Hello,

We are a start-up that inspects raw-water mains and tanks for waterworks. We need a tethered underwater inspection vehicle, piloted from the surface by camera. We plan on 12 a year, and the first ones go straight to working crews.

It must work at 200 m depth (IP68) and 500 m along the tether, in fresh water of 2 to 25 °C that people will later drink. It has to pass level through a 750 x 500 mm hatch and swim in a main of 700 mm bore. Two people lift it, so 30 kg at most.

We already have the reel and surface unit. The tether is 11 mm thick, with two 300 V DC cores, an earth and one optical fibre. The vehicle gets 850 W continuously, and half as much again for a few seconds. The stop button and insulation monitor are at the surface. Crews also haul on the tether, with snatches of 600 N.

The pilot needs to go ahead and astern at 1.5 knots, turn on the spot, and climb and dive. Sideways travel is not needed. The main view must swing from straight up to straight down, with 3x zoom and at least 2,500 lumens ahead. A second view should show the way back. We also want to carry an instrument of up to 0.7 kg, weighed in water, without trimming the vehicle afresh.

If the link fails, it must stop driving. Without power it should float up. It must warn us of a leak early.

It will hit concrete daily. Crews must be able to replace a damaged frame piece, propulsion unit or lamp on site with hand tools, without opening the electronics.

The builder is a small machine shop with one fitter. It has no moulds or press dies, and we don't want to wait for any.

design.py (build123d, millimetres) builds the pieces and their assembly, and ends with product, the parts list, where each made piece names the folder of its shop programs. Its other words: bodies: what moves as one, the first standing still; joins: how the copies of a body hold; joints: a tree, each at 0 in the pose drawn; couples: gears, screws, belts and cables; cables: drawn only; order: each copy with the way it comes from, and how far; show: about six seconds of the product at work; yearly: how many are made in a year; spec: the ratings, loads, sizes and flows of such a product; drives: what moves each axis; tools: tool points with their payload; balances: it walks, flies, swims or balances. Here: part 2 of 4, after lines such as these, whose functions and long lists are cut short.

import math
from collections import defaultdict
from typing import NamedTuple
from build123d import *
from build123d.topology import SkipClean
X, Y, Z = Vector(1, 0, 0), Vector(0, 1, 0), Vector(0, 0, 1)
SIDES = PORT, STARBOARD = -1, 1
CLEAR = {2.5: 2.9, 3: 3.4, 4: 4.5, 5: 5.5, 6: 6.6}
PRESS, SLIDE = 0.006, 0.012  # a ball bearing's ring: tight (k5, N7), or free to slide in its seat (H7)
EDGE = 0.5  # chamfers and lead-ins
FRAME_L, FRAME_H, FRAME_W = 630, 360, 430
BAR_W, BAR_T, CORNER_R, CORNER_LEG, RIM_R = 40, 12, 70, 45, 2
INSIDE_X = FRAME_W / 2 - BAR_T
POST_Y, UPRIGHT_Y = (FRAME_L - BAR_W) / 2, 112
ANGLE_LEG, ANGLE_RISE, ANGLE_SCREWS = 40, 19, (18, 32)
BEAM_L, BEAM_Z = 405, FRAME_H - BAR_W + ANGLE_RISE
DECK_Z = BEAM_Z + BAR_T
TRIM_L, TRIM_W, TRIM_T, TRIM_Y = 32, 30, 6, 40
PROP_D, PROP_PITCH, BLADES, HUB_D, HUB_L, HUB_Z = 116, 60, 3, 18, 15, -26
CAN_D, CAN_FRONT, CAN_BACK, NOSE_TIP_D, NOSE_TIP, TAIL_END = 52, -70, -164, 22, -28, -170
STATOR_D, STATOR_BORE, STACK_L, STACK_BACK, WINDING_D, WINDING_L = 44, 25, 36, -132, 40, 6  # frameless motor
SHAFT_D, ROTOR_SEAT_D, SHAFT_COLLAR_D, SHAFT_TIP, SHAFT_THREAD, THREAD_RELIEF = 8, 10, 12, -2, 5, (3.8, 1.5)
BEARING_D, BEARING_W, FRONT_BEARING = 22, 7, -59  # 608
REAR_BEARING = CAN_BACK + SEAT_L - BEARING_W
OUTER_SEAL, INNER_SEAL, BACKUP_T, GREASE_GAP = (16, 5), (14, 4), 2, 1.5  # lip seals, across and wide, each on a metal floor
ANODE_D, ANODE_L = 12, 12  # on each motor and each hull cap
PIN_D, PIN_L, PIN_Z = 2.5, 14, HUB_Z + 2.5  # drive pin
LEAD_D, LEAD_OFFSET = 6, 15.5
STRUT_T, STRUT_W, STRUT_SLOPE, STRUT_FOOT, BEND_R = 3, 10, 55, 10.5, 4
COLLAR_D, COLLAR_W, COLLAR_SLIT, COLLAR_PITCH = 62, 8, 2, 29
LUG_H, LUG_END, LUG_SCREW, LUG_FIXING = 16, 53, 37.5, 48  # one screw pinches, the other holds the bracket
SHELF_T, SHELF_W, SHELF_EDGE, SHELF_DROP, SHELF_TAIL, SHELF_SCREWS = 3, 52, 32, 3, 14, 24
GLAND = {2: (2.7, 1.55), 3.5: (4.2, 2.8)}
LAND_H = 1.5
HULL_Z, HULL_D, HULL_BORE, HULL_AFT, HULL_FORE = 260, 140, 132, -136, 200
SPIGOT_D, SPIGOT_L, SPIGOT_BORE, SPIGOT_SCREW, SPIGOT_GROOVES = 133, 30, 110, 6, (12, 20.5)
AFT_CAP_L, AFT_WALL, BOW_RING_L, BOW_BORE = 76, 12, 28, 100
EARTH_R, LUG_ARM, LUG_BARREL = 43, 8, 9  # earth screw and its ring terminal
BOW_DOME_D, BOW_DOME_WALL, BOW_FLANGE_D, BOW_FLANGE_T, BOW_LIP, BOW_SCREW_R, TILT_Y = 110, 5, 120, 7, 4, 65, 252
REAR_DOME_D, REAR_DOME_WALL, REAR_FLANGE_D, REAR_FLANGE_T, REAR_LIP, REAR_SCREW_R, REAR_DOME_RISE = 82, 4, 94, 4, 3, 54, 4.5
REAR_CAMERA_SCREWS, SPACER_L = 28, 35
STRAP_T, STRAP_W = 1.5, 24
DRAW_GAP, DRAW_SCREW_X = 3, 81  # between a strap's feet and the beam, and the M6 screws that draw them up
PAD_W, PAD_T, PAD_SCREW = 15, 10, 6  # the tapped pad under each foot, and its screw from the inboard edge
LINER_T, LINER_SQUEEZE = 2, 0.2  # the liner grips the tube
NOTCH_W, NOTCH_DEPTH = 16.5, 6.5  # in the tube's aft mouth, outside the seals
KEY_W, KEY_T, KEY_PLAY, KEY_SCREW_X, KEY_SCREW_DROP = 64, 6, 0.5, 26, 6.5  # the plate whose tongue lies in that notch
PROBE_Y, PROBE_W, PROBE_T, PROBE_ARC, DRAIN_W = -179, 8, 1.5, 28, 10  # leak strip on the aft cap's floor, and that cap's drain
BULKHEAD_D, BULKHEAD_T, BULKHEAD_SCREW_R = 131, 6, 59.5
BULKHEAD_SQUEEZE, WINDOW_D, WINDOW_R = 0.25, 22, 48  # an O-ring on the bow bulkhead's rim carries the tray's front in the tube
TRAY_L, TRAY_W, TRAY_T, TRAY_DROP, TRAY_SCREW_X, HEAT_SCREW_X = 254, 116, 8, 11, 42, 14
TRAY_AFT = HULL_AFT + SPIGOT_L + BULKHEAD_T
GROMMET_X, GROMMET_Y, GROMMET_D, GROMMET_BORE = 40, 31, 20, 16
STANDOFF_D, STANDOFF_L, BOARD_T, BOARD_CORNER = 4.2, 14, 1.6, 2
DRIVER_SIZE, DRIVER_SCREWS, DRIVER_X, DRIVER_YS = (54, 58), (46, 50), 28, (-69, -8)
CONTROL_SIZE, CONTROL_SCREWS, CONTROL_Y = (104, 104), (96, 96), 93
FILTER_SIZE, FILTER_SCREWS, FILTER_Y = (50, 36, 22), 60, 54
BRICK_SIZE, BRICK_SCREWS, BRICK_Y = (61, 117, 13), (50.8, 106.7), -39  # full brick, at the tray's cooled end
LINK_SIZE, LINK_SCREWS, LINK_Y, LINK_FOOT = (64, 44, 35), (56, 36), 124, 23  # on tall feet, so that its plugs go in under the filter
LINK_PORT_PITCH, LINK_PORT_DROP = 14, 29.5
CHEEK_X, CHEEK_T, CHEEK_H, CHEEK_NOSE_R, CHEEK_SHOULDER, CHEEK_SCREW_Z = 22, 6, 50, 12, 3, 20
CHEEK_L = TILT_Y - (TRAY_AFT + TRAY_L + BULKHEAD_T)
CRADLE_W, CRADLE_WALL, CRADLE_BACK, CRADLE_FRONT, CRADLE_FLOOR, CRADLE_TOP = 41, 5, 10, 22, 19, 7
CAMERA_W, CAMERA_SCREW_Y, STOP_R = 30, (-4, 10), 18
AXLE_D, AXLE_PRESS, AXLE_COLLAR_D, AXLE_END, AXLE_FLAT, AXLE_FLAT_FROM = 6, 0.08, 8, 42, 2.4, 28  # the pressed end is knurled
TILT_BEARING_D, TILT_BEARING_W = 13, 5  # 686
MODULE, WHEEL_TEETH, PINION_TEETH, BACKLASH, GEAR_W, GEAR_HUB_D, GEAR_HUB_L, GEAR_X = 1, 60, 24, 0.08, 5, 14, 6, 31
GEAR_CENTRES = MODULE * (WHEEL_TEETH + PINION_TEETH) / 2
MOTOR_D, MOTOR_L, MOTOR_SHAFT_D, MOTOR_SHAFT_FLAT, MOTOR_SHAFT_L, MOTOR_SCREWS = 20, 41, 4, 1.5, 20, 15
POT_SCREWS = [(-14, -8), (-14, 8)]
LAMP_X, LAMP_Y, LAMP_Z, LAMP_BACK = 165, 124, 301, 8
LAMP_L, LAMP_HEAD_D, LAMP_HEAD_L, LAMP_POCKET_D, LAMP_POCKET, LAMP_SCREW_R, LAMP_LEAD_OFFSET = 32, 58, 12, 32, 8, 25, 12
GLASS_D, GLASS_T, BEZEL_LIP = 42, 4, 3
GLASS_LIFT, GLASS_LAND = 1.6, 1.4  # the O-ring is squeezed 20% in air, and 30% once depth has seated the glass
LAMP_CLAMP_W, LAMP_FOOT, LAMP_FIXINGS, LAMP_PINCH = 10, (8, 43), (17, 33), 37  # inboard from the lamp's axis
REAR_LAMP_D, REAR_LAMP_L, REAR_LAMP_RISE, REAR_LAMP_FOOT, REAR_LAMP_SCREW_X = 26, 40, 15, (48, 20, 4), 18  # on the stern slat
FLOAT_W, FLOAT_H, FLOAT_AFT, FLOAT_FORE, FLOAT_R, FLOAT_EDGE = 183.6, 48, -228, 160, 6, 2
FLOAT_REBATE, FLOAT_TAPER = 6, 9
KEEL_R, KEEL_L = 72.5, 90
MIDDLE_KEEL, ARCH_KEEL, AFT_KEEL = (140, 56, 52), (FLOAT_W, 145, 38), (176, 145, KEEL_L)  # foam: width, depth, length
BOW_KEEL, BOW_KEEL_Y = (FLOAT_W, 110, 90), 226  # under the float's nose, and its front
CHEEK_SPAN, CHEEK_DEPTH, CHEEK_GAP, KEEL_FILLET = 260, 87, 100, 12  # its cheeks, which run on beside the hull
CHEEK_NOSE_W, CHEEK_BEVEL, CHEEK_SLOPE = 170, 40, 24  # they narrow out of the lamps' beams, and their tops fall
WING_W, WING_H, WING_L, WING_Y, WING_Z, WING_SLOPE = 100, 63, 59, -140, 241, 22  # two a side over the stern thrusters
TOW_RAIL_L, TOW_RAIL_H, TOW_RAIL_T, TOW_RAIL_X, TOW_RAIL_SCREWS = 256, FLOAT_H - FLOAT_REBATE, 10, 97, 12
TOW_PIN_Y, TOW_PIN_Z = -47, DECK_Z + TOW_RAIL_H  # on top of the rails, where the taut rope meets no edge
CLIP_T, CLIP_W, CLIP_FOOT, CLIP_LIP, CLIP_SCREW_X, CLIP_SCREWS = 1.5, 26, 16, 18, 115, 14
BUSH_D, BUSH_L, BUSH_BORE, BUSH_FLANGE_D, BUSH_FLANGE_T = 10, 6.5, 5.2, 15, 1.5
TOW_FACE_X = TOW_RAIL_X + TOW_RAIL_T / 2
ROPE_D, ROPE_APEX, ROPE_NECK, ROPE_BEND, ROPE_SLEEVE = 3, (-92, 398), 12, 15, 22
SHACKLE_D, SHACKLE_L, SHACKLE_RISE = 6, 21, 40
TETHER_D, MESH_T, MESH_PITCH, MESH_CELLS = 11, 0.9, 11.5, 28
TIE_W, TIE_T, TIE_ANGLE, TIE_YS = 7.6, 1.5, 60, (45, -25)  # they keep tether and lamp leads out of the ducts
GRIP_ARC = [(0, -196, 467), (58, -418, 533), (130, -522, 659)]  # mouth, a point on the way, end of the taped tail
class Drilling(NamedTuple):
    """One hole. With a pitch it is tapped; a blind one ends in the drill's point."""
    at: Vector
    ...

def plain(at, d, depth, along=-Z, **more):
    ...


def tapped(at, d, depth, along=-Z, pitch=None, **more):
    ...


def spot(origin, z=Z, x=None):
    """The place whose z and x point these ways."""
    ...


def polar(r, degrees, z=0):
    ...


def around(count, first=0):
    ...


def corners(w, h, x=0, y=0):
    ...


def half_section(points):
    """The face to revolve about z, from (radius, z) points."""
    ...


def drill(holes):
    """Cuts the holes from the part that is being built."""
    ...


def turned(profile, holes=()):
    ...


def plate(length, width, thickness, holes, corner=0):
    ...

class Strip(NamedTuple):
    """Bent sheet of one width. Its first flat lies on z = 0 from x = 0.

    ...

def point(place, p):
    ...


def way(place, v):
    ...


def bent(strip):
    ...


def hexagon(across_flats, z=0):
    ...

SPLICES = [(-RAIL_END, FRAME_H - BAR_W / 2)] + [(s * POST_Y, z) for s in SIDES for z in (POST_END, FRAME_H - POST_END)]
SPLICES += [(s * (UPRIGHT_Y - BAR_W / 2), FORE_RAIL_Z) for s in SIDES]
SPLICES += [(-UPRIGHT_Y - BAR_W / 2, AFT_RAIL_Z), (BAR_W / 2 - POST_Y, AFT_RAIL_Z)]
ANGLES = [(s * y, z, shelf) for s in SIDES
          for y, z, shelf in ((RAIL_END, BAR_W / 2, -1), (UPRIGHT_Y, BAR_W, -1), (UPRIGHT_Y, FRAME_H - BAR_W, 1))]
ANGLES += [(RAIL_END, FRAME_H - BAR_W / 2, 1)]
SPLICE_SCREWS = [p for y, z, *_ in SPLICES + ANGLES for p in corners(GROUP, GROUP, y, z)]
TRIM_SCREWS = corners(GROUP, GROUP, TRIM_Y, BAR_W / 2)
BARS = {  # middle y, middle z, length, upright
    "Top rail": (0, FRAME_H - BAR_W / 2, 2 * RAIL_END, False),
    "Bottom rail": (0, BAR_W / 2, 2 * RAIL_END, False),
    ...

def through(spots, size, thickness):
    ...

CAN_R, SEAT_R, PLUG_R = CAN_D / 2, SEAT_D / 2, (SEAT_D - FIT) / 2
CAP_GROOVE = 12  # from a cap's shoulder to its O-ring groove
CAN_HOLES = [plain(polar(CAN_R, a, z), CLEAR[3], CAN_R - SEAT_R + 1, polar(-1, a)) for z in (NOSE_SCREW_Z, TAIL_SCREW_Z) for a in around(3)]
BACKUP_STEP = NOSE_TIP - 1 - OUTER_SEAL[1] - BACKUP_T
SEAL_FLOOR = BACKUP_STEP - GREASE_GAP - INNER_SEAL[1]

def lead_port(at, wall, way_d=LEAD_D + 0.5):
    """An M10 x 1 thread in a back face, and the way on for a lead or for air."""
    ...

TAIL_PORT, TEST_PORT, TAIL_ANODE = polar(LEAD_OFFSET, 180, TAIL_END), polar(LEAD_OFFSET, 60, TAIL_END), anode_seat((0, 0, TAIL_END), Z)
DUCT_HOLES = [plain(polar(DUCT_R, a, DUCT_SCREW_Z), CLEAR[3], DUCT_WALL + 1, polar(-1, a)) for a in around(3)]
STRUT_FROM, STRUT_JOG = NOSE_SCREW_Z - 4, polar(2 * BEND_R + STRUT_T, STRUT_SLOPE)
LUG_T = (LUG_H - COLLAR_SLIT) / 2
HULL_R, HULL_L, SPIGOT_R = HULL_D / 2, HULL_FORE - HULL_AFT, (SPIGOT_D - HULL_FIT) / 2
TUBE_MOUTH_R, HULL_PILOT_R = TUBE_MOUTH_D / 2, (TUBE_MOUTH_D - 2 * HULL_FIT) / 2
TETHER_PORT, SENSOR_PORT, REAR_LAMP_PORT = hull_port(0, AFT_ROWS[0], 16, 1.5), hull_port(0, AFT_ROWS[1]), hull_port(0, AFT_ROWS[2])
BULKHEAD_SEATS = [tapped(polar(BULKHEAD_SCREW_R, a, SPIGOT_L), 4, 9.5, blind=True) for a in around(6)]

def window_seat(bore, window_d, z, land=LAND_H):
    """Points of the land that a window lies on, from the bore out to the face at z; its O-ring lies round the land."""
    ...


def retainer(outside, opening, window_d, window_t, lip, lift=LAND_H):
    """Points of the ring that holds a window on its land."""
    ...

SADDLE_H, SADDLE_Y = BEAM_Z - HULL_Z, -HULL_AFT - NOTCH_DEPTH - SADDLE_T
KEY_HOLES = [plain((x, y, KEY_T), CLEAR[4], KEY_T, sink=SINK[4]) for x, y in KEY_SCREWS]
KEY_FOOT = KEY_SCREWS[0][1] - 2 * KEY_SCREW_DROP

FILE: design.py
def make_hull_key():
    """Stops the hull lengthwise and in roll: its tongue is shut in between the notch's floor and the aft cap's shoulder.

    A bump of 570 N puts 20 MPa on the tongue and 100 MPa in the plate, even with the straps slack.
    """
    with BuildPart() as part:
        with BuildSketch():
            with Locations((0, SADDLE_H)):
                Rectangle(KEY_W, SADDLE_H - KEY_FOOT, align=(Align.CENTER, Align.MAX))
            Circle(HULL_R + KEY_PLAY, mode=Mode.SUBTRACT)
            with Locations((0, SADDLE_H)):
                Rectangle(NOTCH_W - KEY_PLAY, SADDLE_H - HULL_PILOT_R - KEY_PLAY, align=(Align.CENTER, Align.MAX))
        extrude(amount=KEY_T)
        drill(KEY_HOLES)
    return part.part


# Each foot stands clear of the beam, and one screw draws it up by its pad: 0.3 N m gives 250 N a leg.
# Wet, the two straps and saddles then hold the tube with about 670 N. The gap takes up the strap's length, and the creep of the plastic
STRAP_R, STRAP_LEG, PAD_X = HULL_R + LINER_T - LINER_SQUEEZE, SADDLE_H - DRAW_GAP - 2 * STRAP_T, DRAW_SCREW_X - PAD_SCREW + PAD_W / 2
STRAP_END = PAD_X + PAD_W / 2
STRAP_FOOT = STRAP_END - STRAP_R - 2 * STRAP_T
HULL_STRAP = Strip(STRAP_T, STRAP_W, [STRAP_FOOT, STRAP_LEG, STRAP_LEG, STRAP_FOOT], [(90, STRAP_T), (-180, STRAP_R), (90, STRAP_T)],
                   [(k, along, 0, CLEAR[6], False)
                    for k, along in ((0, STRAP_END - DRAW_SCREW_X), (3, STRAP_FOOT - STRAP_END + DRAW_SCREW_X))])


def make_hull_strap():
    return bent(HULL_STRAP)


PAD_HOLES = [tapped((DRAW_SCREW_X - PAD_X, 0, PAD_T), 6, PAD_T)]


def make_strap_pad():
    """The draw screw's nut. It carries the foot right up to its bend, and the strap's leg keeps it from turning."""
    return plate(PAD_W, STRAP_W, PAD_T, PAD_HOLES)


def make_strap_liner():
    with BuildPart() as part:
        with BuildSketch(Plane.XZ):
            with Locations((STRAP_R, 0)):
                Rectangle(LINER_T, STRAP_W, align=(Align.MAX, Align.CENTER))
        revolve(axis=Axis.Z, revolution_arc=180)
    return part.part


# ---------------------------------------------------------------- tray and boards

TRAY_SCREWS = [(s * TRAY_SCREW_X, TRAY_DROP) for s in SIDES]
# The tray's milled end, the aft bulkhead and the aft cap pass on the converter's heat; thermal paste lies in each joint
AFT_TRAY_SCREWS = TRAY_SCREWS + [(s * HEAT_SCREW_X, TRAY_DROP) for s in SIDES]
CHEEK_SCREWS = corners(2 * CHEEK_X + CHEEK_T, 2 * CHEEK_SCREW_Z)
AFT_WINDOWS = [(-26, 80, 44), (36, 60, 28)]  # for cables: y, width, height
AFT_BULKHEAD_HOLES = through(AFT_TRAY_SCREWS + [(h.at.X, h.at.Y) for h in BULKHEAD_SEATS], 4, BULKHEAD_T)


def make_aft_bulkhead():
    with BuildPart() as part:
        with BuildSketch():
            Circle(BULKHEAD_D / 2)
            for y, width, height in AFT_WINDOWS:
                with Locations((0, y)):
                    SlotOverall(width, height, mode=Mode.SUBTRACT)
            with Locations((0, SPIGOT_BORE / 2 + 1)):  # the drain reaches below the aft cap's floor
                RectangleRounded(DRAIN_W, 2 * DRAIN_W, 3, align=(Align.CENTER, Align.MAX), mode=Mode.SUBTRACT)
        extrude(amount=BULKHEAD_T)
        drill(AFT_BULKHEAD_HOLES)
    return part.part


BULKHEAD_R, RIM_GROOVE_Z, RIM_GROOVE_R = BULKHEAD_D / 2, (BULKHEAD_T - GLAND[2][0]) / 2, HULL_BORE / 2 - 2 + BULKHEAD_SQUEEZE
BOW_BULKHEAD_PROFILE = [(0, 0), (BULKHEAD_R - EDGE, 0), (BULKHEAD_R, 1), (BULKHEAD_R, RIM_GROOVE_Z), (RIM_GROOVE_R, RIM_GROOVE_Z),
                        (RIM_GROOVE_R, BULKHEAD_T - RIM_GROOVE_Z), (BULKHEAD_R, BULKHEAD_T - RIM_GROOVE_Z), (BULKHEAD_R, BULKHEAD_T - 1),
                        (BULKHEAD_R - EDGE, BULKHEAD_T), (0, BULKHEAD_T)]
BOW_WINDOWS = [polar(WINDOW_R, a, BULKHEAD_T) for a in (55, 90, 125, 195, 235, 270, 305, 345)] + [Vector(0, -TRAY_DROP, BULKHEAD_T)]
BOW_BULKHEAD_HOLES = through(TRAY_SCREWS + CHEEK_SCREWS, 3, BULKHEAD_T) + [plain(at, WINDOW_D, BULKHEAD_T) for at in BOW_WINDOWS]


def make_bow_bulkhead():
    return turned(BOW_BULKHEAD_PROFILE, BOW_BULKHEAD_HOLES)


DRIVER_SPOTS = [(s * DRIVER_X, y) for y in DRIVER_YS for s in SIDES]
STANDOFFS = [p for x, y in DRIVER_SPOTS for p in corners(*DRIVER_SCREWS, x, y)] + corners(*CONTROL_SCREWS, 0, CONTROL_Y)
FILTER_SPOTS = [(s * FILTER_SCREWS / 2, FILTER_Y) for s in SIDES]
BRICK_SPOTS, LINK_SPOTS = corners(*BRICK_SCREWS, 0, BRICK_Y), corners(*LINK_SCREWS, 0, LINK_Y)
TRAY_HOLES = [plain((x, y, TRAY_T), STANDOFF_D, TRAY_T, reamed=True) for x, y in STANDOFFS]
TRAY_HOLES += [tapped((x, y, TRAY_T), 3, TRAY_T) for x, y in FILTER_SPOTS + BRICK_SPOTS + LINK_SPOTS]
TRAY_HOLES += [tapped((x, TRAY_AFT, TRAY_T / 2), 4, 9.5, Y, blind=True) for x, _ in AFT_TRAY_SCREWS]
TRAY_HOLES += [tapped((x, TRAY_AFT + TRAY_L, TRAY_T / 2), 3, 8, -Y, blind=True) for x, _ in TRAY_SCREWS]


def make_tray():
    with BuildPart() as part:
        with BuildSketch():
            with Locations((0, TRAY_AFT + TRAY_L / 2)):
                Rectangle(TRAY_W, TRAY_L)
            with Locations([(s * GROMMET_X, GROMMET_Y) for s in SIDES]):
                Circle(GROMMET_D / 2, mode=Mode.SUBTRACT)
        extrude(amount=TRAY_T)
        drill(TRAY_HOLES)
    return part.part


def board(size, screws):
    return plate(*size, BOARD_T, [plain((x, y, BOARD_T), 3.2, BOARD_T) for x, y in corners(*screws)], BOARD_CORNER)


def make_driver_board():
    return board(DRIVER_SIZE, DRIVER_SCREWS)


def make_control_board():
    return board(CONTROL_SIZE, CONTROL_SCREWS)


# ---------------------------------------------------------------- camera tilt

# A cheek: x runs forward from the tilt axis, z from its outer to its inner face
CHEEK_HOLES = [plain((0, 0, CHEEK_T), TILT_BEARING_D - 2, CHEEK_T), plain((-GEAR_CENTRES, 0, CHEEK_T), 7, CHEEK_T, reamed=True)]
CHEEK_HOLES += through([(-GEAR_CENTRES, s * MOTOR_SCREWS / 2) for s in SIDES], 2.5, CHEEK_T)
CHEEK_HOLES += [tapped((x, y, CHEEK_T), 2.5, CHEEK_T) for x, y in POT_SCREWS]
CHEEK_HOLES += [tapped((-CHEEK_L, s * CHEEK_SCREW_Z, CHEEK_T / 2), 3, 8, X, blind=True) for s in SIDES]


def make_tilt_cheek():
    with BuildPart() as part:
        with BuildSketch() as outline:
            with Locations((-CHEEK_L, 0)):
                Rectangle(CHEEK_L - CHEEK_SHOULDER, CHEEK_H, align=(Align.MIN, Align.CENTER))
            Rectangle(CHEEK_NOSE_R, 2 * CHEEK_NOSE_R, align=(Align.MAX, Align.CENTER))
            Circle(CHEEK_NOSE_R)
            fillet(outline.vertices().filter_by_position(Axis.X, -CHEEK_SHOULDER - 1, -1), 2.5)
        extrude(amount=CHEEK_T)
        drill([plain((0, 0, CHEEK_T), TILT_BEARING_D - PRESS, TILT_BEARING_W)] + CHEEK_HOLES)
    return part.part


CRADLE_BED = CRADLE_FLOOR - CAMERA_W / 2
CRADLE_HOLES = [plain((-CRADLE_W / 2, 0, 0), AXLE_D, CRADLE_W, X, reamed=True),
                plain((CRADLE_W / 2, STOP_R, 0), 3, CRADLE_WALL, -X, reamed=True)]
CRADLE_HOLES += [plain((0, y, -CRADLE_FLOOR), CLEAR[3], CRADLE_BED, Z) for y in CAMERA_SCREW_Y]


def make_camera_cradle():
    with BuildPart() as part:
        with Locations((0, -CRADLE_BACK, -CRADLE_FLOOR)):
            Box(CRADLE_W, CRADLE_BACK + CRADLE_FRONT, CRADLE_FLOOR + CRADLE_TOP, align=(Align.CENTER, Align.MIN, Align.MIN))
        with Locations((0, 0, -CAMERA_W / 2)):
            Box(CRADLE_W - 2 * CRADLE_WALL, 4 * CRADLE_FRONT, CAMERA_W, align=(Align.CENTER, Align.CENTER, Align.MIN), mode=Mode.SUBTRACT)
        drill(CRADLE_HOLES)
    return part.part


AXLE_R, AXLE_ROOT = AXLE_D / 2, CRADLE_W / 2 - CRADLE_WALL
AXLE_PROFILE = [(0, AXLE_ROOT), (AXLE_R - 0.3, AXLE_ROOT), (AXLE_R + AXLE_PRESS / 2, AXLE_ROOT + 0.8),
                (AXLE_R + AXLE_PRESS / 2, CRADLE_W / 2), (AXLE_COLLAR_D / 2, CRADLE_W / 2), (AXLE_COLLAR_D / 2, CHEEK_X),
                (AXLE_R + PRESS / 2, CHEEK_X), (AXLE_R + PRESS / 2, AXLE_FLAT_FROM - 0.8), (AXLE_R - 0.01, AXLE_FLAT_FROM - 0.3),
                (AXLE_R - 0.01, AXLE_END - EDGE), (AXLE_R - EDGE, AXLE_END), (0, AXLE_END)]


def cut_shaft_flat(height, z0, z1):
    with Locations((height, 0, z0)):
        Box(AXLE_D, AXLE_D, z1 - z0, align=(Align.MIN, Align.CENTER, Align.MIN), mode=Mode.SUBTRACT)


def make_stub_axle():
    with BuildPart() as part:
        revolve(half_section(AXLE_PROFILE), Axis.Z)
        cut_shaft_flat(AXLE_FLAT, AXLE_FLAT_FROM, AXLE_END)
    return part.part


def gear_blank(teeth, bore):
    tip, end = MODULE * (teeth + 2) / 2, GEAR_W + GEAR_HUB_L
    return [(bore / 2 + 0.3, 0), (tip, 0), (tip, GEAR_W), (GEAR_HUB_D / 2, GEAR_W), (GEAR_HUB_D / 2, end - EDGE),
            (GEAR_HUB_D / 2 - EDGE, end), (bore / 2, end), (bore / 2, 0.3)]


WHEEL_BLANK, PINION_BLANK = gear_blank(WHEEL_TEETH, AXLE_D), gear_blank(PINION_TEETH, MOTOR_SHAFT_D)
SET_SCREW_Z = GEAR_W + GEAR_HUB_L / 2
GEAR_HOLES = [tapped((GEAR_HUB_D / 2, 0, SET_SCREW_Z), 3, GEAR_HUB_D / 2 - 1.2, -X)]


def spur_gear(teeth, blank):
    """Involute teeth of 20 degrees, with one tooth on +x."""
    pitch_r = MODULE * teeth / 2
    base_r, root_r, tip_r = pitch_r * math.cos(math.radians(20)), pitch_r - 1.25 * MODULE, pitch_r + MODULE + 0.1
    involute = lambda r: math.tan(a := math.acos(min(base_r / r, 1))) - a
    half_gap = lambda r: math.degrees((math.pi * MODULE / 2 + BACKLASH) / (2 * pitch_r) + involute(r) - involute(pitch_r))
    flank = [polar(r, half_gap(r)) for r in (root_r + 0.4 * MODULE, pitch_r, tip_r)]
    foot = polar(root_r, half_gap(root_r) * 0.6)
    with BuildSketch() as gap:
        with BuildLine():
            Polyline((foot.X, 0), foot, flank[0])
            ThreePointArc(flank)
            mirror(about=Plane.XZ)
            Line(flank[2], (flank[2].X, -flank[2].Y))
        make_face()
    with BuildPart() as part:
        revolve(half_section(blank), Axis.Z)
        with BuildSketch():
            with PolarLocations(0, teeth, 180 / teeth):
                add(gap.sketch)
        extrude(amount=GEAR_W, dir=Z, mode=Mode.SUBTRACT)
        drill(GEAR_HOLES)
    return part.part


def make_tilt_wheel():
    return spur_gear(WHEEL_TEETH, WHEEL_BLANK)


def make_tilt_pinion():
    return spur_gear(PINION_TEETH, PINION_BLANK)


# ---------------------------------------------------------------- lamps

LAMP_FLOOR = LAMP_L - LAMP_POCKET
LAMP_PROFILE = [(0, 0), (CAN_R - 3, 0), (CAN_R, 3), (CAN_R, LAMP_L - LAMP_HEAD_L - 3), (LAMP_HEAD_D / 2, LAMP_L - LAMP_HEAD_L),
                (LAMP_HEAD_D / 2, LAMP_L),
                *reversed(window_seat(LAMP_POCKET_D, GLASS_D, LAMP_L, GLASS_LAND)), (LAMP_POCKET_D / 2, LAMP_FLOOR), (0, LAMP_FLOOR)]
LAMP_PORT = polar(LAMP_LEAD_OFFSET, 90)
LAMP_HOLES = lead_port(LAMP_PORT, LAMP_FLOOR) + [tapped(polar(LAMP_SCREW_R, a, LAMP_L), 3, 8.5, blind=True) for a in around(4, 45)]


def make_lamp_body():
    return turned(LAMP_PROFILE, LAMP_HOLES)


BEZEL_T = GLASS_LIFT + GLASS_T + BEZEL_LIP
BEZEL_PROFILE = retainer(LAMP_HEAD_D, GLASS_D - 6, GLASS_D, GLASS_T, BEZEL_LIP, GLASS_LIFT)
BEZEL_HOLES = [plain(polar(LAMP_SCREW_R, a, BEZEL_T), CLEAR[3], BEZEL_T) for a in around(4, 45)]


def make_lamp_bezel():
    return turned(BEZEL_PROFILE, BEZEL_HOLES)


# The lamp's clamp: x runs inboard, y up to the beam. Two screws hold it there, and a third pinches it, metal on metal
LAMP_RISE = BEAM_Z - LAMP_Z
LAMP_CLAMP_HOLES = [plain((LAMP_PINCH, -LUG_H / 2, 0), CLEAR[4], LUG_T, Y),
                    tapped((LAMP_PINCH, -LUG_H / 2, 0), 4, LUG_H + 1.5, Y, blind=True)]
LAMP_CLAMP_HOLES += [tapped((x, LAMP_RISE, 0), 4, 11.5, -Y, blind=True) for x in LAMP_FIXINGS]


def lamp_clamp_outline():
    with BuildSketch() as outline:
        Circle(COLLAR_D / 2)
        with Locations((LAMP_FOOT[0], -LUG_H / 2)):
            RectangleRounded(LAMP_FOOT[1] - LAMP_FOOT[0], LAMP_RISE + LUG_H / 2, 1, align=Align.MIN)
        fillet([v for v in outline.vertices() if v.X > 0 and abs(math.hypot(v.X, v.Y) - COLLAR_D / 2) < 0.01], 3)
    return outline.sketch


def make_lamp_clamp():
    outline = lamp_clamp_outline()
    with BuildPart() as part:
        with BuildSketch():
            add(outline)
            Circle(CAN_R, mode=Mode.SUBTRACT)
            Rectangle(LAMP_FOOT[1], COLLAR_SLIT, align=(Align.MIN, Align.CENTER), mode=Mode.SUBTRACT)
        extrude(amount=LAMP_CLAMP_W / 2, both=True)
        drill(LAMP_CLAMP_HOLES)
    return part.part


# ---------------------------------------------------------------- float and tow gear

REBATE_W, FLOAT_TAPER_Y, FLOAT_Z = BAR_W + 1.5, FLOAT_AFT + KEEL_L, DECK_Z - FLOAT_REBATE


def make_float():
    """Rigid closed-cell pressure foam; two rebates sit over the top beams, and its underside rises toward the stern."""
    with BuildPart() as part:
        with BuildSketch():
            with Locations((0, (FLOAT_AFT + FLOAT_FORE) / 2)):
                RectangleRounded(FLOAT_W, FLOAT_FORE - FLOAT_AFT, FLOAT_R)
        extrude(amount=FLOAT_H)
        fillet(part.edges().group_by(Axis.Z)[-1], FLOAT_EDGE)
        with Locations([(0, s * UPRIGHT_Y) for s in SIDES]):
            Box(FRAME_W, REBATE_W, 2 * FLOAT_REBATE, mode=Mode.SUBTRACT)
        split(bisect_by=Plane((0, FLOAT_TAPER_Y, 0), x_dir=X, z_dir=way(Rot(-FLOAT_TAPER, 0, 0), Z)))
    return part.part


KEEL_TOP = FLOAT_Z - HULL_Z


def keel_block(width, depth, length, extra=0, cheeks=False):
    """Foam that is bonded under the float and arches over the hull; z runs aft."""
    with BuildPart() as part:
        with BuildSketch() as outline:
            with Locations((0, KEEL_TOP - depth)):
                Rectangle(width, depth + extra, align=(Align.CENTER, Align.MIN))
            if cheeks:
                with Locations((0, KEEL_TOP)):
                    RectangleRounded(CHEEK_SPAN, CHEEK_DEPTH, KEEL_FILLET, align=(Align.CENTER, Align.MAX))
                fillet([v for v in outline.vertices() if abs(v.X) < width / 2 + 1 and abs(v.Y - KEEL_TOP + CHEEK_DEPTH) < 1], KEEL_FILLET)
            Circle(KEEL_R, mode=Mode.SUBTRACT)
            Rectangle(2 * KEEL_R, KEEL_R, align=(Align.CENTER, Align.MAX), mode=Mode.SUBTRACT)
        extrude(amount=length)
    return part.part


def make_middle_float():
    return keel_block(*MIDDLE_KEEL)


def make_arch_float():
    return keel_block(*ARCH_KEEL)


def make_aft_float():
    block = keel_block(*AFT_KEEL, extra=FLOAT_H)
    with BuildPart() as part:
        add(block)
        split(bisect_by=Plane((0, KEEL_TOP, 0), x_dir=X, z_dir=way(Rot(-FLOAT_TAPER, 0, 0), -Y)))
    return part.part


CHEEK_RUN = BOW_KEEL_Y - FLOAT_FORE


def make_bow_float():
    """Ahead of the float's nose only its two cheeks are left. Each lamp shines 44 degrees inboard past them, across the dome's tip."""
    block = keel_block(*BOW_KEEL, cheeks=True)
    with BuildPart() as part:
        add(block)
        Box(CHEEK_GAP, KEEL_TOP, CHEEK_RUN, align=(Align.CENTER, Align.MIN, Align.MIN), mode=Mode.SUBTRACT)
        split(bisect_by=Plane((0, KEEL_TOP, CHEEK_RUN), z_dir=way(Rot(-CHEEK_SLOPE, 0, 0), -Y)))
        for s in SIDES:
            split(bisect_by=Plane((s * CHEEK_NOSE_W / 2, 0, 0), z_dir=way(Rot(0, s * CHEEK_BEVEL, 0), X * -s)))
    return part.part


def make_wing_float():
    """Bonded to a flank of the aft float; x runs outboard, and the top rises that way."""
    with BuildPart() as part:
        with BuildSketch() as outline:
            Polygon((0, 0), (WING_W, 0), (WING_W, WING_H + WING_W * math.tan(math.radians(WING_SLOPE))), (0, WING_H), align=None)
            fillet(outline.vertices().group_by(Axis.X)[-1], KEEL_FILLET)
        extrude(amount=WING_L)
    return part.part


TOW_RAIL_HOLES = [tapped((TOW_PIN_Y, TOW_RAIL_H / 2, TOW_RAIL_T / 2), 5, 13.5, -Y, blind=True)]
TOW_RAIL_HOLES += [tapped((s * UPRIGHT_Y + t * TOW_RAIL_SCREWS / 2, -TOW_RAIL_H / 2, TOW_RAIL_T / 2), 4, 13.5, Y, blind=True)
                   for s in SIDES for t in SIDES]


def make_tow_rail():
    """Takes the tether's pull to the beams, and leans on the float against the bridle's inward pull."""
    return plate(TOW_RAIL_L, TOW_RAIL_H, TOW_RAIL_T, TOW_RAIL_HOLES)


BUSH_END = BUSH_L + BUSH_FLANGE_T
BUSH_PROFILE = [(BUSH_BORE / 2, 0), (BUSH_D / 2 - 0.3, 0), (BUSH_D / 2, 0.3), (BUSH_D / 2, BUSH_L), (BUSH_FLANGE_D / 2, BUSH_L),
                (BUSH_FLANGE_D / 2, BUSH_END - EDGE), (BUSH_FLANGE_D / 2 - EDGE, BUSH_END), (BUSH_BORE / 2, BUSH_END)]


def make_tow_bush():
    """The bridle's eye turns on it; its screw clamps it solid to the top of the rail."""
    return turned(BUSH_PROFILE)

CLIP_END = TOW_FACE_X + 3 * CLIP_T + CLIP_FOOT
FLOAT_CLIP = Strip(CLIP_T, CLIP_W, [CLIP_FOOT, TOW_RAIL_H - 3 * CLIP_T, CLIP_LIP], [(90, CLIP_T), (-90, CLIP_T)],
                   [(0, CLIP_END - CLIP_SCREW_X, s * CLIP_SCREWS / 2, CLEAR[4], False) for s in SIDES], 2)


def make_float_clip():
    return bent(FLOAT_CLIP)


# ---------------------------------------------------------------- bought parts

BUTTON = {3: (5.7, 1.65, 2), 4: (7.6, 2.2, 2.5), 5: (9.5, 2.75, 3), 6: (10.5, 3.3, 4)}  # head across, head high, key
CAP = {2.5: (4.5, 2.5, 2), 3: (5.5, 3, 2.5), 4: (7, 4, 3)}
TONGUE_T = 0.8  # of a ring terminal
WASHER = {4: (4.3, 9, 0.8), 5: (5.3, 10, 1), 6: (6.4, 12, 1.6)}  # bore, across, thick
NUT = {4: (7, 3.2), 5: (8, 4.7), 6: (10, 5.2)}  # across flats, high


def shank(d, length):
    lead = 0.12 * d
    return [(0, -length), (d / 2 - lead, -length), (d / 2, lead - length)]


def socket_screw(profile, top, key, depth):
    with BuildPart() as part:
        revolve(half_section(profile), Axis.Z)
        extrude(hexagon(key, top), depth, -Z, mode=Mode.SUBTRACT)
    return part.part


def make_button_screw(d, length):
    across, high, key = BUTTON[d]
    return socket_screw([*shank(d, length), (d / 2, 0), (across / 2, 0), (across / 2, 0.15 * high), (0.45 * across, 0.45 * high),
                         (0.25 * across + 0.2, high), (0, high)], high, key, 0.6 * high)


def make_cap_screw(d, length):
    across, high, key = CAP[d]
    return socket_screw([*shank(d, length), (d / 2, 0), (across / 2, 0), (across / 2, 0.9 * high), (0.45 * across, high), (0, high)],
                        high, key, 0.55 * high)


def make_countersunk_screw(d, length):
    return socket_screw([*shank(d, length), (d / 2, -0.62 * d), (1.12 * d, 0), (0, 0)], 0, BUTTON[d][2], 0.45 * d)


def make_set_screw(d, length):
    return socket_screw([*shank(d, length), (d / 2, 0), (0, 0)], 0, d / 2, 0.4 * length)


def make_nut(d, insert=0):
    across, high = NUT[d]
    with BuildPart() as part:
        extrude(hexagon(across), high, Z)
        if insert:
            Cylinder(0.45 * across, high + insert, align=(Align.CENTER, Align.CENTER, Align.MIN))
        drill([plain((0, 0, 0), d, high + insert, Z)])
    return part.part


def make_ring(bore, outside, width):
    return turned([(bore / 2, 0), (outside / 2, 0), (outside / 2, width), (bore / 2, width)])


def make_disc(d, thickness):
    return turned([(0, 0), (d / 2, 0), (d / 2, thickness), (0, thickness)])


def make_light_engine():
    r = LAMP_POCKET_D / 2 - 0.5
    return turned([(0, 0), (r, 0), (r, LAMP_POCKET), (r - 1, LAMP_POCKET), (7, 3), (0, 3)])


def make_pin(d, length):
    return turned([(0, 0), (0.4 * d, 0), (d / 2, 0.1 * d), (d / 2, length - 0.1 * d), (0.4 * d, length), (0, length)])


def make_stop_pin():
    """A grooved pin, whose ridges grip over the cradle's wall; they are drawn as a plain swelling"""
    return turned([(0, 0), (1.3, 0), (1.52, 0.4), (1.52, CRADLE_WALL), (1.5, CRADLE_WALL + 1), (1.5, 11.7), (1.2, 12), (0, 12)])


def make_earth_terminal():
    with BuildPart() as part:
        with BuildSketch():
            with Locations((LUG_ARM / 2, 0)):
                SlotCenterToCenter(LUG_ARM, 8)
            Circle(4.3 / 2, mode=Mode.SUBTRACT)
        extrude(amount=TONGUE_T)
        with Locations((LUG_ARM, 0)):
            Cylinder(2.2, LUG_BARREL, align=UP)
    return part.part


def make_o_ring(bore, cord):
    with BuildPart() as part:
        Torus((bore + cord) / 2, cord / 2)
    return part.part


def make_lip_seal(outside, width):
    r, lip = outside / 2, SHAFT_D / 2 - 0.15
    return turned([(lip + 0.6, 0), (r, 0), (r, width), (r - 1.2, width), (r - 1.2, 1.2), (lip + 1.4, 1.2), (lip + 1.4, width - 0.8),
                   (lip + 0.5, width - 0.8), (lip, width - 1.6)])


def make_stator():
    """Stack, end windings and the ring of Hall sensors behind them."""
    r, w, bore = STATOR_D / 2, WINDING_D / 2, STATOR_BORE / 2
    back = -WINDING_L - 3
    return turned([(bore + 1, back), (w, back), (w, 0), (r, 0), (r, STACK_L), (w, STACK_L), (w, STACK_L + WINDING_L),
                   (bore + 1, STACK_L + WINDING_L), (bore + 1, STACK_L), (bore, STACK_L), (bore, 0), (bore + 1, 0)])


def fitting(thread, thread_l, across_flats, hex_l, nose_d, nose_l, bore):
    """What screws into a port: its thread points to -z, and an O-ring under the hexagon seals it."""
    with BuildPart() as part:
        revolve(half_section([(0, -thread_l), (thread / 2, -thread_l), (thread / 2, 0), (nose_d / 2, 0), (nose_d / 2, hex_l + nose_l - 1),
                              (nose_d / 2 - 1, hex_l + nose_l), (0, hex_l + nose_l)]), Axis.Z)
        extrude(hexagon(across_flats), hex_l, Z)
        if bore:
            drill([plain((0, 0, -thread_l), bore, thread_l + hex_l + nose_l, Z)])
    return part.part


PORT_THREAD, PENETRATOR_L = 8, 16


def make_penetrator():
    return fitting(10, PORT_THREAD, 14, 6, 12, PENETRATOR_L - 6, LEAD_D)


def make_vent_plug():
    return fitting(10, PORT_THREAD, 14, 6, 11, 5, 0)


class Connector(NamedTuple):
    """A keyed bulkhead socket, and the plug whose sleeve screws onto its nose; their contacts are left undrawn"""
    port: Drilling
    thread_l: float
    across_flats: float
    hex_l: float
    nose_d: float
    nose_l: float
    sleeve_d: float
    sleeve_l: float
    boot_l: float
    cable_d: float

    @property
    def reach(self):
        return self.hex_l + self.sleeve_l + self.boot_l


# Long stems keep the terminations 11 (48 V) and 13 (300 V) above the aft cap's floor, so that a leak wets the strip there first
WET_CONNECTOR = Connector(REAR_LAMP_PORT, 18, 14, 6, 12, 10, 16, 16, 14, LEAD_D)
TETHER_CONNECTOR = Connector(TETHER_PORT, 20, 22, 8, 20, 14, 25, 22, 24, TETHER_D)


def make_socket(c):
    return fitting(c.port.d, c.thread_l, c.across_flats, c.hex_l, c.nose_d, c.nose_l, 0)


def make_plug(c):
    r, nose, back = c.sleeve_d / 2, c.hex_l + c.nose_l, c.hex_l + c.sleeve_l
    return turned([(0, nose), (c.nose_d / 2, nose), (c.nose_d / 2, c.hex_l), (r - EDGE, c.hex_l), (r, c.hex_l + EDGE), (r, back - 1),
                   (r - 1, back), (c.nose_d / 2, back), (c.cable_d / 2 + 1, c.reach), (0, c.reach)])


def make_depth_sensor():
    return fitting(SENSOR_PORT.d, PORT_THREAD + 4, 14, 6, 11, 3, 0)


def dome(outside, wall, flange_d, flange_t, rise):
    """A hemisphere whose centre lies rise above the sealing face of its flange."""
    r = outside / 2
    with BuildPart() as part:
        with BuildSketch(Plane.XZ):
            with BuildLine():
                foot = Polyline((r - wall, rise), (r - wall, 0), (flange_d / 2, 0), (flange_d / 2, flange_t), (r, flange_t), (r, rise))
                RadiusArc(foot @ 1, (0, rise + r), -r)
                Line((0, rise + r), (0, rise + r - wall))
                RadiusArc((0, rise + r - wall), foot @ 0, r - wall)
            make_face()
        revolve(axis=Axis.Z)
    return part.part


def make_bow_dome():
    return dome(BOW_DOME_D, BOW_DOME_WALL, BOW_FLANGE_D, BOW_FLANGE_T, TILT_Y - HULL_FORE - BOW_RING_L - LAND_H)


def make_rear_dome():
    return dome(REAR_DOME_D, REAR_DOME_WALL, REAR_FLANGE_D, REAR_FLANGE_T, REAR_DOME_RISE)


UP = (Align.CENTER, Align.CENTER, Align.MIN)


def make_spacer():
    with BuildPart() as part:
        extrude(hexagon(5.5), SPACER_L, Z)
        with Locations((0, 0, -6)):
            Cylinder(1.5, 6, align=UP)
        drill([plain((0, 0, SPACER_L), 3, 7)])
    return part.part


def make_rear_camera():
    with BuildPart() as part:
        Box(38, 38, BOARD_T, align=UP)
        Box(17, 17, 9, align=UP)
        Cylinder(7, 21, align=UP)
        drill(through(corners(REAR_CAMERA_SCREWS, REAR_CAMERA_SCREWS), 3, BOARD_T))
    return part.part


REAR_LAMP_HOLES = through([(s * REAR_LAMP_SCREW_X, 0) for s in SIDES], 4, REAR_LAMP_FOOT[2])


def make_rear_lamp():
    """A sealed lamp on a foot; it shines along -y, and its lead leaves the other end."""
    with BuildPart() as part:
        Box(*REAR_LAMP_FOOT, align=UP)
        with Locations(spot((0, REAR_LAMP_L / 2, REAR_LAMP_RISE), -Y)):
            Cylinder(REAR_LAMP_D / 2, REAR_LAMP_L, align=UP)
        drill(REAR_LAMP_HOLES)
    return part.part


def make_zoom_camera():
    with BuildPart() as part:
        with Locations((0, -4, 0)):
            Box(CAMERA_W, 36, CAMERA_W)
        with Locations(Plane.XZ.offset(-19)):
            Cylinder(12, 10)
        with Locations(Plane.XZ.offset(-24)):
            Cylinder(9.5, 2, mode=Mode.SUBTRACT)
        drill([plain((0, y, -CAMERA_W / 2), 3, 5, Z) for y in CAMERA_SCREW_Y])
    return part.part


def make_tilt_motor():
    return turned([(0, -MOTOR_L), (MOTOR_D / 2, -MOTOR_L), (MOTOR_D / 2, 0), (3.48, 0), (3.48, 2), (MOTOR_SHAFT_D / 2 + 0.02, 2),
                   (MOTOR_SHAFT_D / 2 + 0.02, -8), (0, -8)],
                  [plain((0, s * MOTOR_SCREWS / 2, 0), 2.5, 5) for s in SIDES])


def make_tilt_motor_shaft():
    with BuildPart() as part:
        revolve(half_section([(0, -7.9), (MOTOR_SHAFT_D / 2 - 0.01, -7.9), (MOTOR_SHAFT_D / 2 - 0.01, MOTOR_SHAFT_L), (0, MOTOR_SHAFT_L)]),
                Axis.Z)
        cut_shaft_flat(MOTOR_SHAFT_FLAT, 4, MOTOR_SHAFT_L)
    return part.part


POT_T, POT_ROTOR_D = 4, 10


def make_potentiometer():
    with BuildPart() as part:
        with BuildSketch():
            Circle(10)
            with Locations((-10, 0)):
                RectangleRounded(16, 23, 3)
            Circle(POT_ROTOR_D / 2 + 0.03, mode=Mode.SUBTRACT)
        extrude(amount=POT_T)
        drill(through(POT_SCREWS, 2.5, POT_T))
    return part.part


def make_potentiometer_rotor():
    with BuildPart() as part:
        with BuildSketch():
            Circle(AXLE_R + 0.02)
            with Locations((AXLE_FLAT + 0.02, 0)):
                Rectangle(AXLE_D, AXLE_D, align=(Align.MIN, Align.CENTER), mode=Mode.SUBTRACT)
        bore = extrude(amount=POT_T, mode=Mode.PRIVATE)
        with Locations((0, 0, 0.3)):
            Cylinder(POT_ROTOR_D / 2, POT_T - 0.3, align=UP)
        add(bore, mode=Mode.SUBTRACT)
    return part.part


def make_input_filter():
    with BuildPart() as part:
        Box(*FILTER_SIZE, align=UP)
        Box(FILTER_SCREWS + 10, 12, 2, align=UP)
        drill(through([(x, 0) for x, _ in FILTER_SPOTS], 3, 2))
    return part.part


def make_power_converter():
    return plate(*BRICK_SIZE, through(corners(*BRICK_SCREWS), 3, BRICK_SIZE[2]), 2)


LINK_PLUGS = [(-1, 8, 20), (0, 7, 40), (1, 12, 30)]  # serial, fibre (LC) and rear camera (RJ45): place, width, length with boot


def make_fibre_converter():
    length, width, height = LINK_SIZE
    with BuildPart() as part:
        with Locations(corners(*LINK_SCREWS)):
            Cylinder(3, LINK_FOOT, align=UP)
        with Locations((0, 0, LINK_FOOT - BOARD_T)):
            Box(length, width, BOARD_T, align=UP)
            Box(length - 18, width, height - LINK_FOOT + BOARD_T, align=UP)
        for place, plug_w, plug_l in LINK_PLUGS:
            with Locations((place * LINK_PORT_PITCH, width / 2, LINK_PORT_DROP)):
                Box(plug_w, plug_l, 9, align=(Align.CENTER, Align.MIN, Align.CENTER))
        drill(through(corners(*LINK_SCREWS), 3, LINK_FOOT))
    return part.part


def make_grommet():
    r, bore, rim = GROMMET_D / 2, GROMMET_BORE / 2, GROMMET_D / 2 + 1.5
    return turned([(bore, -1.5), (r + 0.5, -1.5), (r + 0.8, 0), (r, 0), (r, TRAY_T), (rim, TRAY_T), (rim, TRAY_T + 1.5),
                   (bore, TRAY_T + 1.5)])


def make_block(length, width, height):
    with BuildPart() as part:
        Box(length, width, height, align=UP)
    return part.part


def make_leak_strip():
    """Stuck across the aft cap's floor, whose curve it takes."""
    with BuildPart() as part:
        with BuildSketch(Plane.XZ.rotated((0, 0, 90 - PROBE_ARC / 2))):
            with Locations((SPIGOT_BORE / 2, 0)):
                Rectangle(PROBE_T, PROBE_W, align=(Align.MAX, Align.CENTER))
        revolve(axis=Axis.Z, revolution_arc=PROBE_ARC)
    return part.part


def rope(points, d, bend):
    with BuildPart() as part:
        with BuildLine() as line:
            FilletPolyline(*points, radius=bend)
        with BuildSketch(Plane(points[0], z_dir=points[1] - points[0])):
            Circle(d / 2)
        sweep(path=line.line)
    return part.part


def rod(a, b, d):
    return Solid.make_cylinder(d / 2, (b - a).length, Plane(a, z_dir=b - a))


TOW_PINS = [Vector(s * TOW_RAIL_X, TOW_PIN_Y, TOW_PIN_Z + BUSH_L / 2) for s in SIDES]
APEX, PULL = Vector(0, *ROPE_APEX), Vector(0, -math.cos(math.radians(SHACKLE_RISE)), math.sin(math.radians(SHACKLE_RISE)))


def make_tow_bridle():
    """Wire rope with a thimbled eye at each end and one in the middle. Both legs run straight, above rails and float."""
    eye_r, apex_r = ((d + ROPE_D) / 2 + 0.1 for d in (BUSH_D, SHACKLE_D))
    knees = [APEX + X * s * 8 for s in SIDES]
    legs, neck = [(knee - pin).normalized() for pin, knee in zip(TOW_PINS, knees)], APEX + PULL * ROPE_NECK
    with BuildPart() as part:
        add(rope([TOW_PINS[0] + legs[0] * 12, *knees, TOW_PINS[1] + legs[1] * 12], ROPE_D, ROPE_BEND))
        for pin, leg in zip(TOW_PINS, legs):
            add([Solid.make_torus(eye_r, ROPE_D / 2, Plane(pin)), rod(pin + leg * eye_r, pin + leg * ROPE_SLEEVE, 2 * ROPE_D)])
        add([Solid.make_torus(apex_r, ROPE_D / 2, Plane(neck, z_dir=X)), rod(neck - PULL * apex_r, neck - PULL * 15, 2 * ROPE_D)])
    return part.part


TIE_REACH = HULL_R + TETHER_D / 2 + 0.1


def make_tether_tie():
    """Round the hull and the tether, which lies on +x."""
    turn = math.degrees(math.acos((HULL_R - TETHER_D / 2) / TIE_REACH))
    with BuildPart() as part:
        with BuildSketch():
            for out, mode in ((TIE_T, Mode.ADD), (0, Mode.SUBTRACT)):
                with BuildLine():
                    big = CenterArc((0, 0), HULL_R + out, turn, 360 - 2 * turn)
                    small = CenterArc((TIE_REACH, 0), TETHER_D / 2 + out, -turn, 2 * turn)
                    Line(big @ 1, small @ 0)
                    Line(small @ 1, big @ 0)
                make_face(mode=mode)
        extrude(amount=TIE_W / 2, both=True)
        with Locations(Rot(0, 0, turn + 10) * Pos(HULL_R + TIE_T / 2, 0)):
            Box(7, 10, TIE_W + 4, align=(Align.MIN, Align.CENTER, Align.CENTER))
    return part.part


# The shackle: x runs from the middle of its bow to its pin, y along the pin
SHACKLE_R, SHACKLE_EAR = 1.5 * SHACKLE_D, 2 * SHACKLE_D
SHACKLE = spot(APEX + PULL * (ROPE_NECK + SHACKLE_L), X.cross(PULL), -PULL)
GRIP_EYE_R, GRIP_CORD = 10, 6
GRIP_EYE = point(SHACKLE, ((GRIP_CORD + SHACKLE_D) / 2 - 0.05 - SHACKLE_R - GRIP_EYE_R, 0, 0))


def make_shackle():
    with BuildPart() as part:
        with BuildLine():
            bow = CenterArc((0, 0), SHACKLE_R, 90, 180)
            for end in (bow @ 0, bow @ 1):
                Line(end, end + X * (SHACKLE_L - 4))
        with BuildSketch(Plane((0, SHACKLE_R, 0), z_dir=X)):
            Circle(SHACKLE_D / 2 - 0.1)
        sweep()
        with Locations([spot((SHACKLE_L, s * SHACKLE_R, 0), Y) for s in SIDES]):
            Cylinder(SHACKLE_EAR / 2, SHACKLE_D)
        drill([plain((SHACKLE_L, s * 2 * SHACKLE_D, 0), SHACKLE_D + 0.3 * (s > 0), SHACKLE_D, Y * -s) for s in SIDES])
    return part.part


def make_shackle_pin():
    return socket_screw([*shank(SHACKLE_D, 4 * SHACKLE_D), (SHACKLE_D / 2, 0), (4.5, 0), (4.5, 3), (3.5, 4), (0, 4)], 4, 4, 2.5)


def grip_line():
    return Edge.make_three_point_arc(*GRIP_ARC)


def make_mesh_grip():
    """An open weave round the tether, between a band at the mouth and a taped tail; a twisted neck ends in the eye."""
    line, r, band = grip_line(), TETHER_D / 2 + 0.1, 2
    axis, turn = Axis(line.arc_center, line.normal()), lambda s: math.degrees(s / line.radius)
    mouth = spot(line @ 0, line % 0, line.normal())
    sleeve = lambda length, wall: Solid.revolve(mouth * Face(Wire.make_circle(r + wall), [Wire.make_circle(r)]), turn(length), axis)
    diamond = Solid.extrude(Face(Wire.make_polygon([(3.4, -TETHER_D, 0), (0, -TETHER_D, 0.41 * MESH_PITCH), (-3.4, -TETHER_D, 0),
                                                    (0, -TETHER_D, -0.41 * MESH_PITCH)])), Y * 2 * TETHER_D)
    cell = sleeve(MESH_PITCH, MESH_T).cut(*[(mouth * Rot(0, 0, 20 + 45 * k + a) * diamond).rotate(axis, turn(k * MESH_PITCH / 2))
                                            for k in range(3) for a in (0, 90)])
    eye, under, woven = GRIP_EYE, line @ 0 - Z * (r + 3.2), band + MESH_CELLS * MESH_PITCH
    head = sleeve(band, 2).fuse(rope([eye + PULL * GRIP_EYE_R, eye + PULL * 22, under + Y * 14 - Z * 3, under - Y], 5.4, 15),
                                Solid.make_torus(GRIP_EYE_R, GRIP_CORD / 2, Plane(eye, z_dir=X)))
    with SkipClean():
        return head.fuse(*[cell.rotate(axis, turn(band + k * MESH_PITCH)) for k in range(MESH_CELLS)],
                         sleeve(line.length - woven, 2.8).rotate(axis, turn(woven)), glue=True)


# ---------------------------------------------------------------- where each copy goes, and in what order

# Screws in tapped metal go in with a drinking-water grade of threadlocker, which also seals the thread; the aft cap's four with grease.
# O-rings go in with silicone grease, and food grease fills the room between two lip seals
places, bodies, joins, drives, joints = defaultdict(list), defaultdict(list, frame=[]), [], [], []


def copy(piece, place, body="frame"):
    places[piece].append(place)
    name = f"{piece}-{len(places[piece])}"
    bodies[body].append(name)
    return name


def put(copies, side=None, travel=0):
    """A step of the order: these copies come in from that side."""
    return {"put": copies if isinstance(copies, list) else [copies], **({"from": side, "travel": travel} if side else {})}


def group(name, steps, side, travel):
    return [{"group": name, "steps": steps}, put("@" + name, side, travel)]


def screws(piece, seats, body="frame", travel=None):
    """The steps that put a screw or nut on each seat, along the seat's z."""
    steps, travel = {}, travel or float(piece.rpartition("x")[2]) + 5
    for seat in seats:
        side = way(seat, Z)
        steps.setdefault(tuple(round(v, 3) + 0 for v in side), put([], side, travel))["put"].append(copy(piece, seat, body))
    return list(steps.values())


def seats(place, holes, lift=0):
    """Seats at the mouths of these holes of a placed piece, or lift above them."""
    return [place * spot(h.at - h.along * lift, -h.along) for h in holes]


def ball_bearing(size, place, body):
    # Its balls, which keep the two rings together, are left undrawn
    return [copy(f"Bearing {size} inner ring", place, body), copy(f"Bearing {size} outer ring", place)]


def o_ring(piece, place, z, cord, sense=1):
    return copy(piece, place * Pos(0, 0, z + sense * GLAND[cord][0] / 2))


def anode(place, hole):
    """The steps that screw an anode to a bare spot of a placed piece."""
    return [*screws("Anode", seats(place, [hole]), travel=10), *screws("Cap screw M4x20", seats(place, [hole], ANODE_L))]


def side_frame(side):
    face = lambda y, z, x=side * FRAME_W / 2: Vector(x, y, z)
    flat = lambda y, z, turn=0: spot(face(y, z, INSIDE_X if side > 0 else -FRAME_W / 2), X, Y) * Rot(0, 0, turn)
    outside, inward = lambda spots: [spot(face(*p), X * side) for p in spots], X * -side
    bars = {name: copy(name, flat(y, z, 90 * upright)) for name, (y, z, _, upright) in BARS.items()}
    steps = [put(bars.pop("Bottom rail"))]
    bends = [copy("Frame corner", flat(i * (FRAME_L / 2 - CORNER_R), FRAME_H / 2 + j * (FRAME_H / 2 - CORNER_R), turn))
             for i, j, turn in ((-1, -1, 180), (1, -1, 270), (1, 1, 0), (-1, 1, 90))]
    steps += [put(copies, inward, 20)
              for copies in (bends[:2], [bars[n] for n in bars if "post" in n or "upright" in n], [bars["Fore rail"], bars["Aft rail"]],
                             bends[2:], bars["Top rail"])]
    backing = [copy("Splice plate", spot(face(y, z, side * INSIDE_X), inward, Y)) for y, z in SPLICES]
    backing += [copy("Angle bracket", spot(face(y, z + level * ANGLE_RISE, side * INSIDE_X), inward.cross(Z * -level), inward))
                for y, z, level in ANGLES]
    weight = copy("Trim weight", spot(face(TRIM_Y, BAR_W / 2, side * INSIDE_X), inward, Y))
    return steps + [put(backing + [weight], inward, 20), *screws("Button screw M4x18", outside(SPLICE_SCREWS + TRIM_SCREWS))]


def nutted(guard, frame_place, faces, stays=(), washers=False):
    """The steps that fit a U between a nut and a lock nut; faces are the two y of what it passes, as the U lies."""
    legs = lambda y, sense: [frame_place * spot((s * guard[1].width / 2, y, 0), Y * sense) for s in SIDES]
    lift = WASHER[guard[1].d][2] if washers else 0
    washer = lambda y: screws(f"Washer M{guard[1].d}", legs(y, -1), travel=y + 5) if washers else []
    outer, own = [copy(f"Nut M{guard[1].d}", seat) for seat in legs(faces[1] + lift, 1)], copy(guard[0], frame_place)
    parts = [put(own), *(put(stay, way(frame_place, -Y), guard[1].leg) for stay in stays), put(outer, way(frame_place, -Y), faces[1] + 10),
             *washer(faces[1] + lift)]
    return [*group(own + " with nuts", parts, way(frame_place, Y), faces[1] + 5), *washer(faces[0]),
            *screws(f"Lock nut M{guard[1].d}", legs(faces[0] - lift, -1), travel=12)]


def thruster(name, place, hand, blade, out, up, collar_z):
    """A thruster with its collars and bracket; out points to its side frame, up to the bracket's side of the shaft."""
    at, ahead, spin = lambda z: place * Pos(0, 0, z), way(place, Z), place * Rot(0, 0, blade)
    can, stator = copy("Motor can", place), copy("Stator", at(STACK_BACK))
    tail, nose = copy("Tail cap", place), copy("Motor nose", place)
    shaft, rotor = copy("Propeller shaft", spin, name), copy("Rotor", at(STACK_BACK), name)
    front, rear = ball_bearing(608, at(FRONT_BEARING), name), ball_bearing(608, at(REAR_BEARING), name)
    seals = [copy("Inner lip seal", at(SEAL_FLOOR)), copy("Lip seal", at(BACKUP_STEP + BACKUP_T))]
    pin = copy("Drive pin", spin * spot((0, -PIN_L / 2, PIN_Z), Y), name)
    mount = spot(at(collar_z).position, up, out)
    collars = [copy("Clamp collar", mount * spot((0, s * COLLAR_PITCH / 2, 0), -Y, X)) for s in SIDES]
    bracket = copy("Thruster bracket", mount * Pos(SHELF_EDGE, 0, LUG_H / 2))
    struts = [place * Rot(0, 0, a) * spot((CAN_R, 0, STRUT_FROM), X, Z) for a in around(3)]
    joins.extend([[stator, can, "glue"], [rotor, shaft, "glue"], [front[0], shaft, "press"], [rear[0], shaft, "press"],
                  *([seal, nose, "press"] for seal in seals), *([collar, can, "clamp"] for collar in collars)])
    joints.append({"name": name, "type": "hinge", "on": "frame", "moves": name, "at": at(PIN_Z).position, "axis": ahead})
    # Direct drive. At rest the propeller takes the motor's torque, less 0.05 N m for the seals, at 2,130 rpm: 43 N, or about 49 N with
    # the duct. At 1.75 knots it runs 2,340 rpm, and the stern pair gives 65 N against about 40 N of drag.
    # With 0.16 N m/A and 1.4 ohm, 0.58 N m at 2,500 rpm takes 3.9 A at 47.4 V, 185 W for 152 W at the shaft; the peak takes 5.8 A.
    drives.append({"joint": name, "by": [stator, rotor], "rated": 0.58, "peak": 0.9, "speed": 15000, "brake": False})
    return [
        put(can), put(stator, ahead, 80), put(collars[1 if way(mount, Y).dot(ahead) > 0 else 0], ahead, 40),
        put(collars[0 if way(mount, Y).dot(ahead) > 0 else 1], -ahead, 60),
        *group(name + " tail",
               [put(tail), put(o_ring("Motor O-ring", place, CAN_BACK + CAP_GROOVE, 2), ahead, 10),
                put([copy("Penetrator", place * spot(TAIL_PORT, -Z)), copy("Vent plug", place * spot(TEST_PORT, -Z))], -ahead, 12),
                *anode(place, TAIL_ANODE)], -ahead, 25),
        *screws("Button screw M3x8", seats(place, CAN_HOLES[3:])),
        *group(name + " rotor", [put(shaft), put(rotor, -ahead, 65), put(rear, -ahead, 12), put(front, ahead, 65)], ahead, 90),
        put(copy("Wave washer", at(FRONT_BEARING + BEARING_W)), ahead, 60),
        *group(name + " nose",
               [put(nose), put(o_ring("Motor O-ring", place, CAN_FRONT - CAP_GROOVE, 2, -1), -ahead, 10),
                *(put(part, ahead, 15) for part in (seals[0], copy("Backup ring", at(BACKUP_STEP)), seals[1]))], ahead, 95),
        *(put(copy("Duct strut", strut), way(strut, Z), 10) for strut in struts),
        *screws("Button screw M3x12", seats(place, CAN_HOLES[:3], STRUT_T)),
        put(bracket, up, 25),
        *screws("Cap screw M4x20", [mount * Pos(LUG_SCREW, s * COLLAR_PITCH / 2, LUG_H / 2 + SHELF_T) for s in SIDES]),
        *screws("Cap screw M4x10", [mount * Pos(LUG_FIXING, s * COLLAR_PITCH / 2, LUG_H / 2 + SHELF_T) for s in SIDES]),
        put(pin, way(spin, Y), 20), put(copy("Right propeller" if hand > 0 else "Left propeller", spin, name), ahead, 30),
        put(copy("Washer M5", at(HUB_Z + HUB_L), name), ahead, 15),
        put(copy("Lock nut M5", at(HUB_Z + HUB_L + WASHER[5][2]), name), ahead, 15),
        put(copy("Duct", place), ahead, 50), *screws("Button screw M3x6", seats(place, DUCT_HOLES))]


def hung(spots, side):
    """The steps that bolt a thruster's bracket to its rail; a flat spanner holds each lock nut from the bracket's open side."""
    return [*screws("Button screw M4x22", [spot((side * FRAME_W / 2, y, z), X * side) for y, z in spots]),
            *screws("Lock nut M4", [spot((side * (INSIDE_X - SHELF_T), y, z), X * -side) for y, z in spots], travel=7.5)]


def hull_at(y, sense=1):
    return spot((0, y, HULL_Z), Y * sense, X * sense)
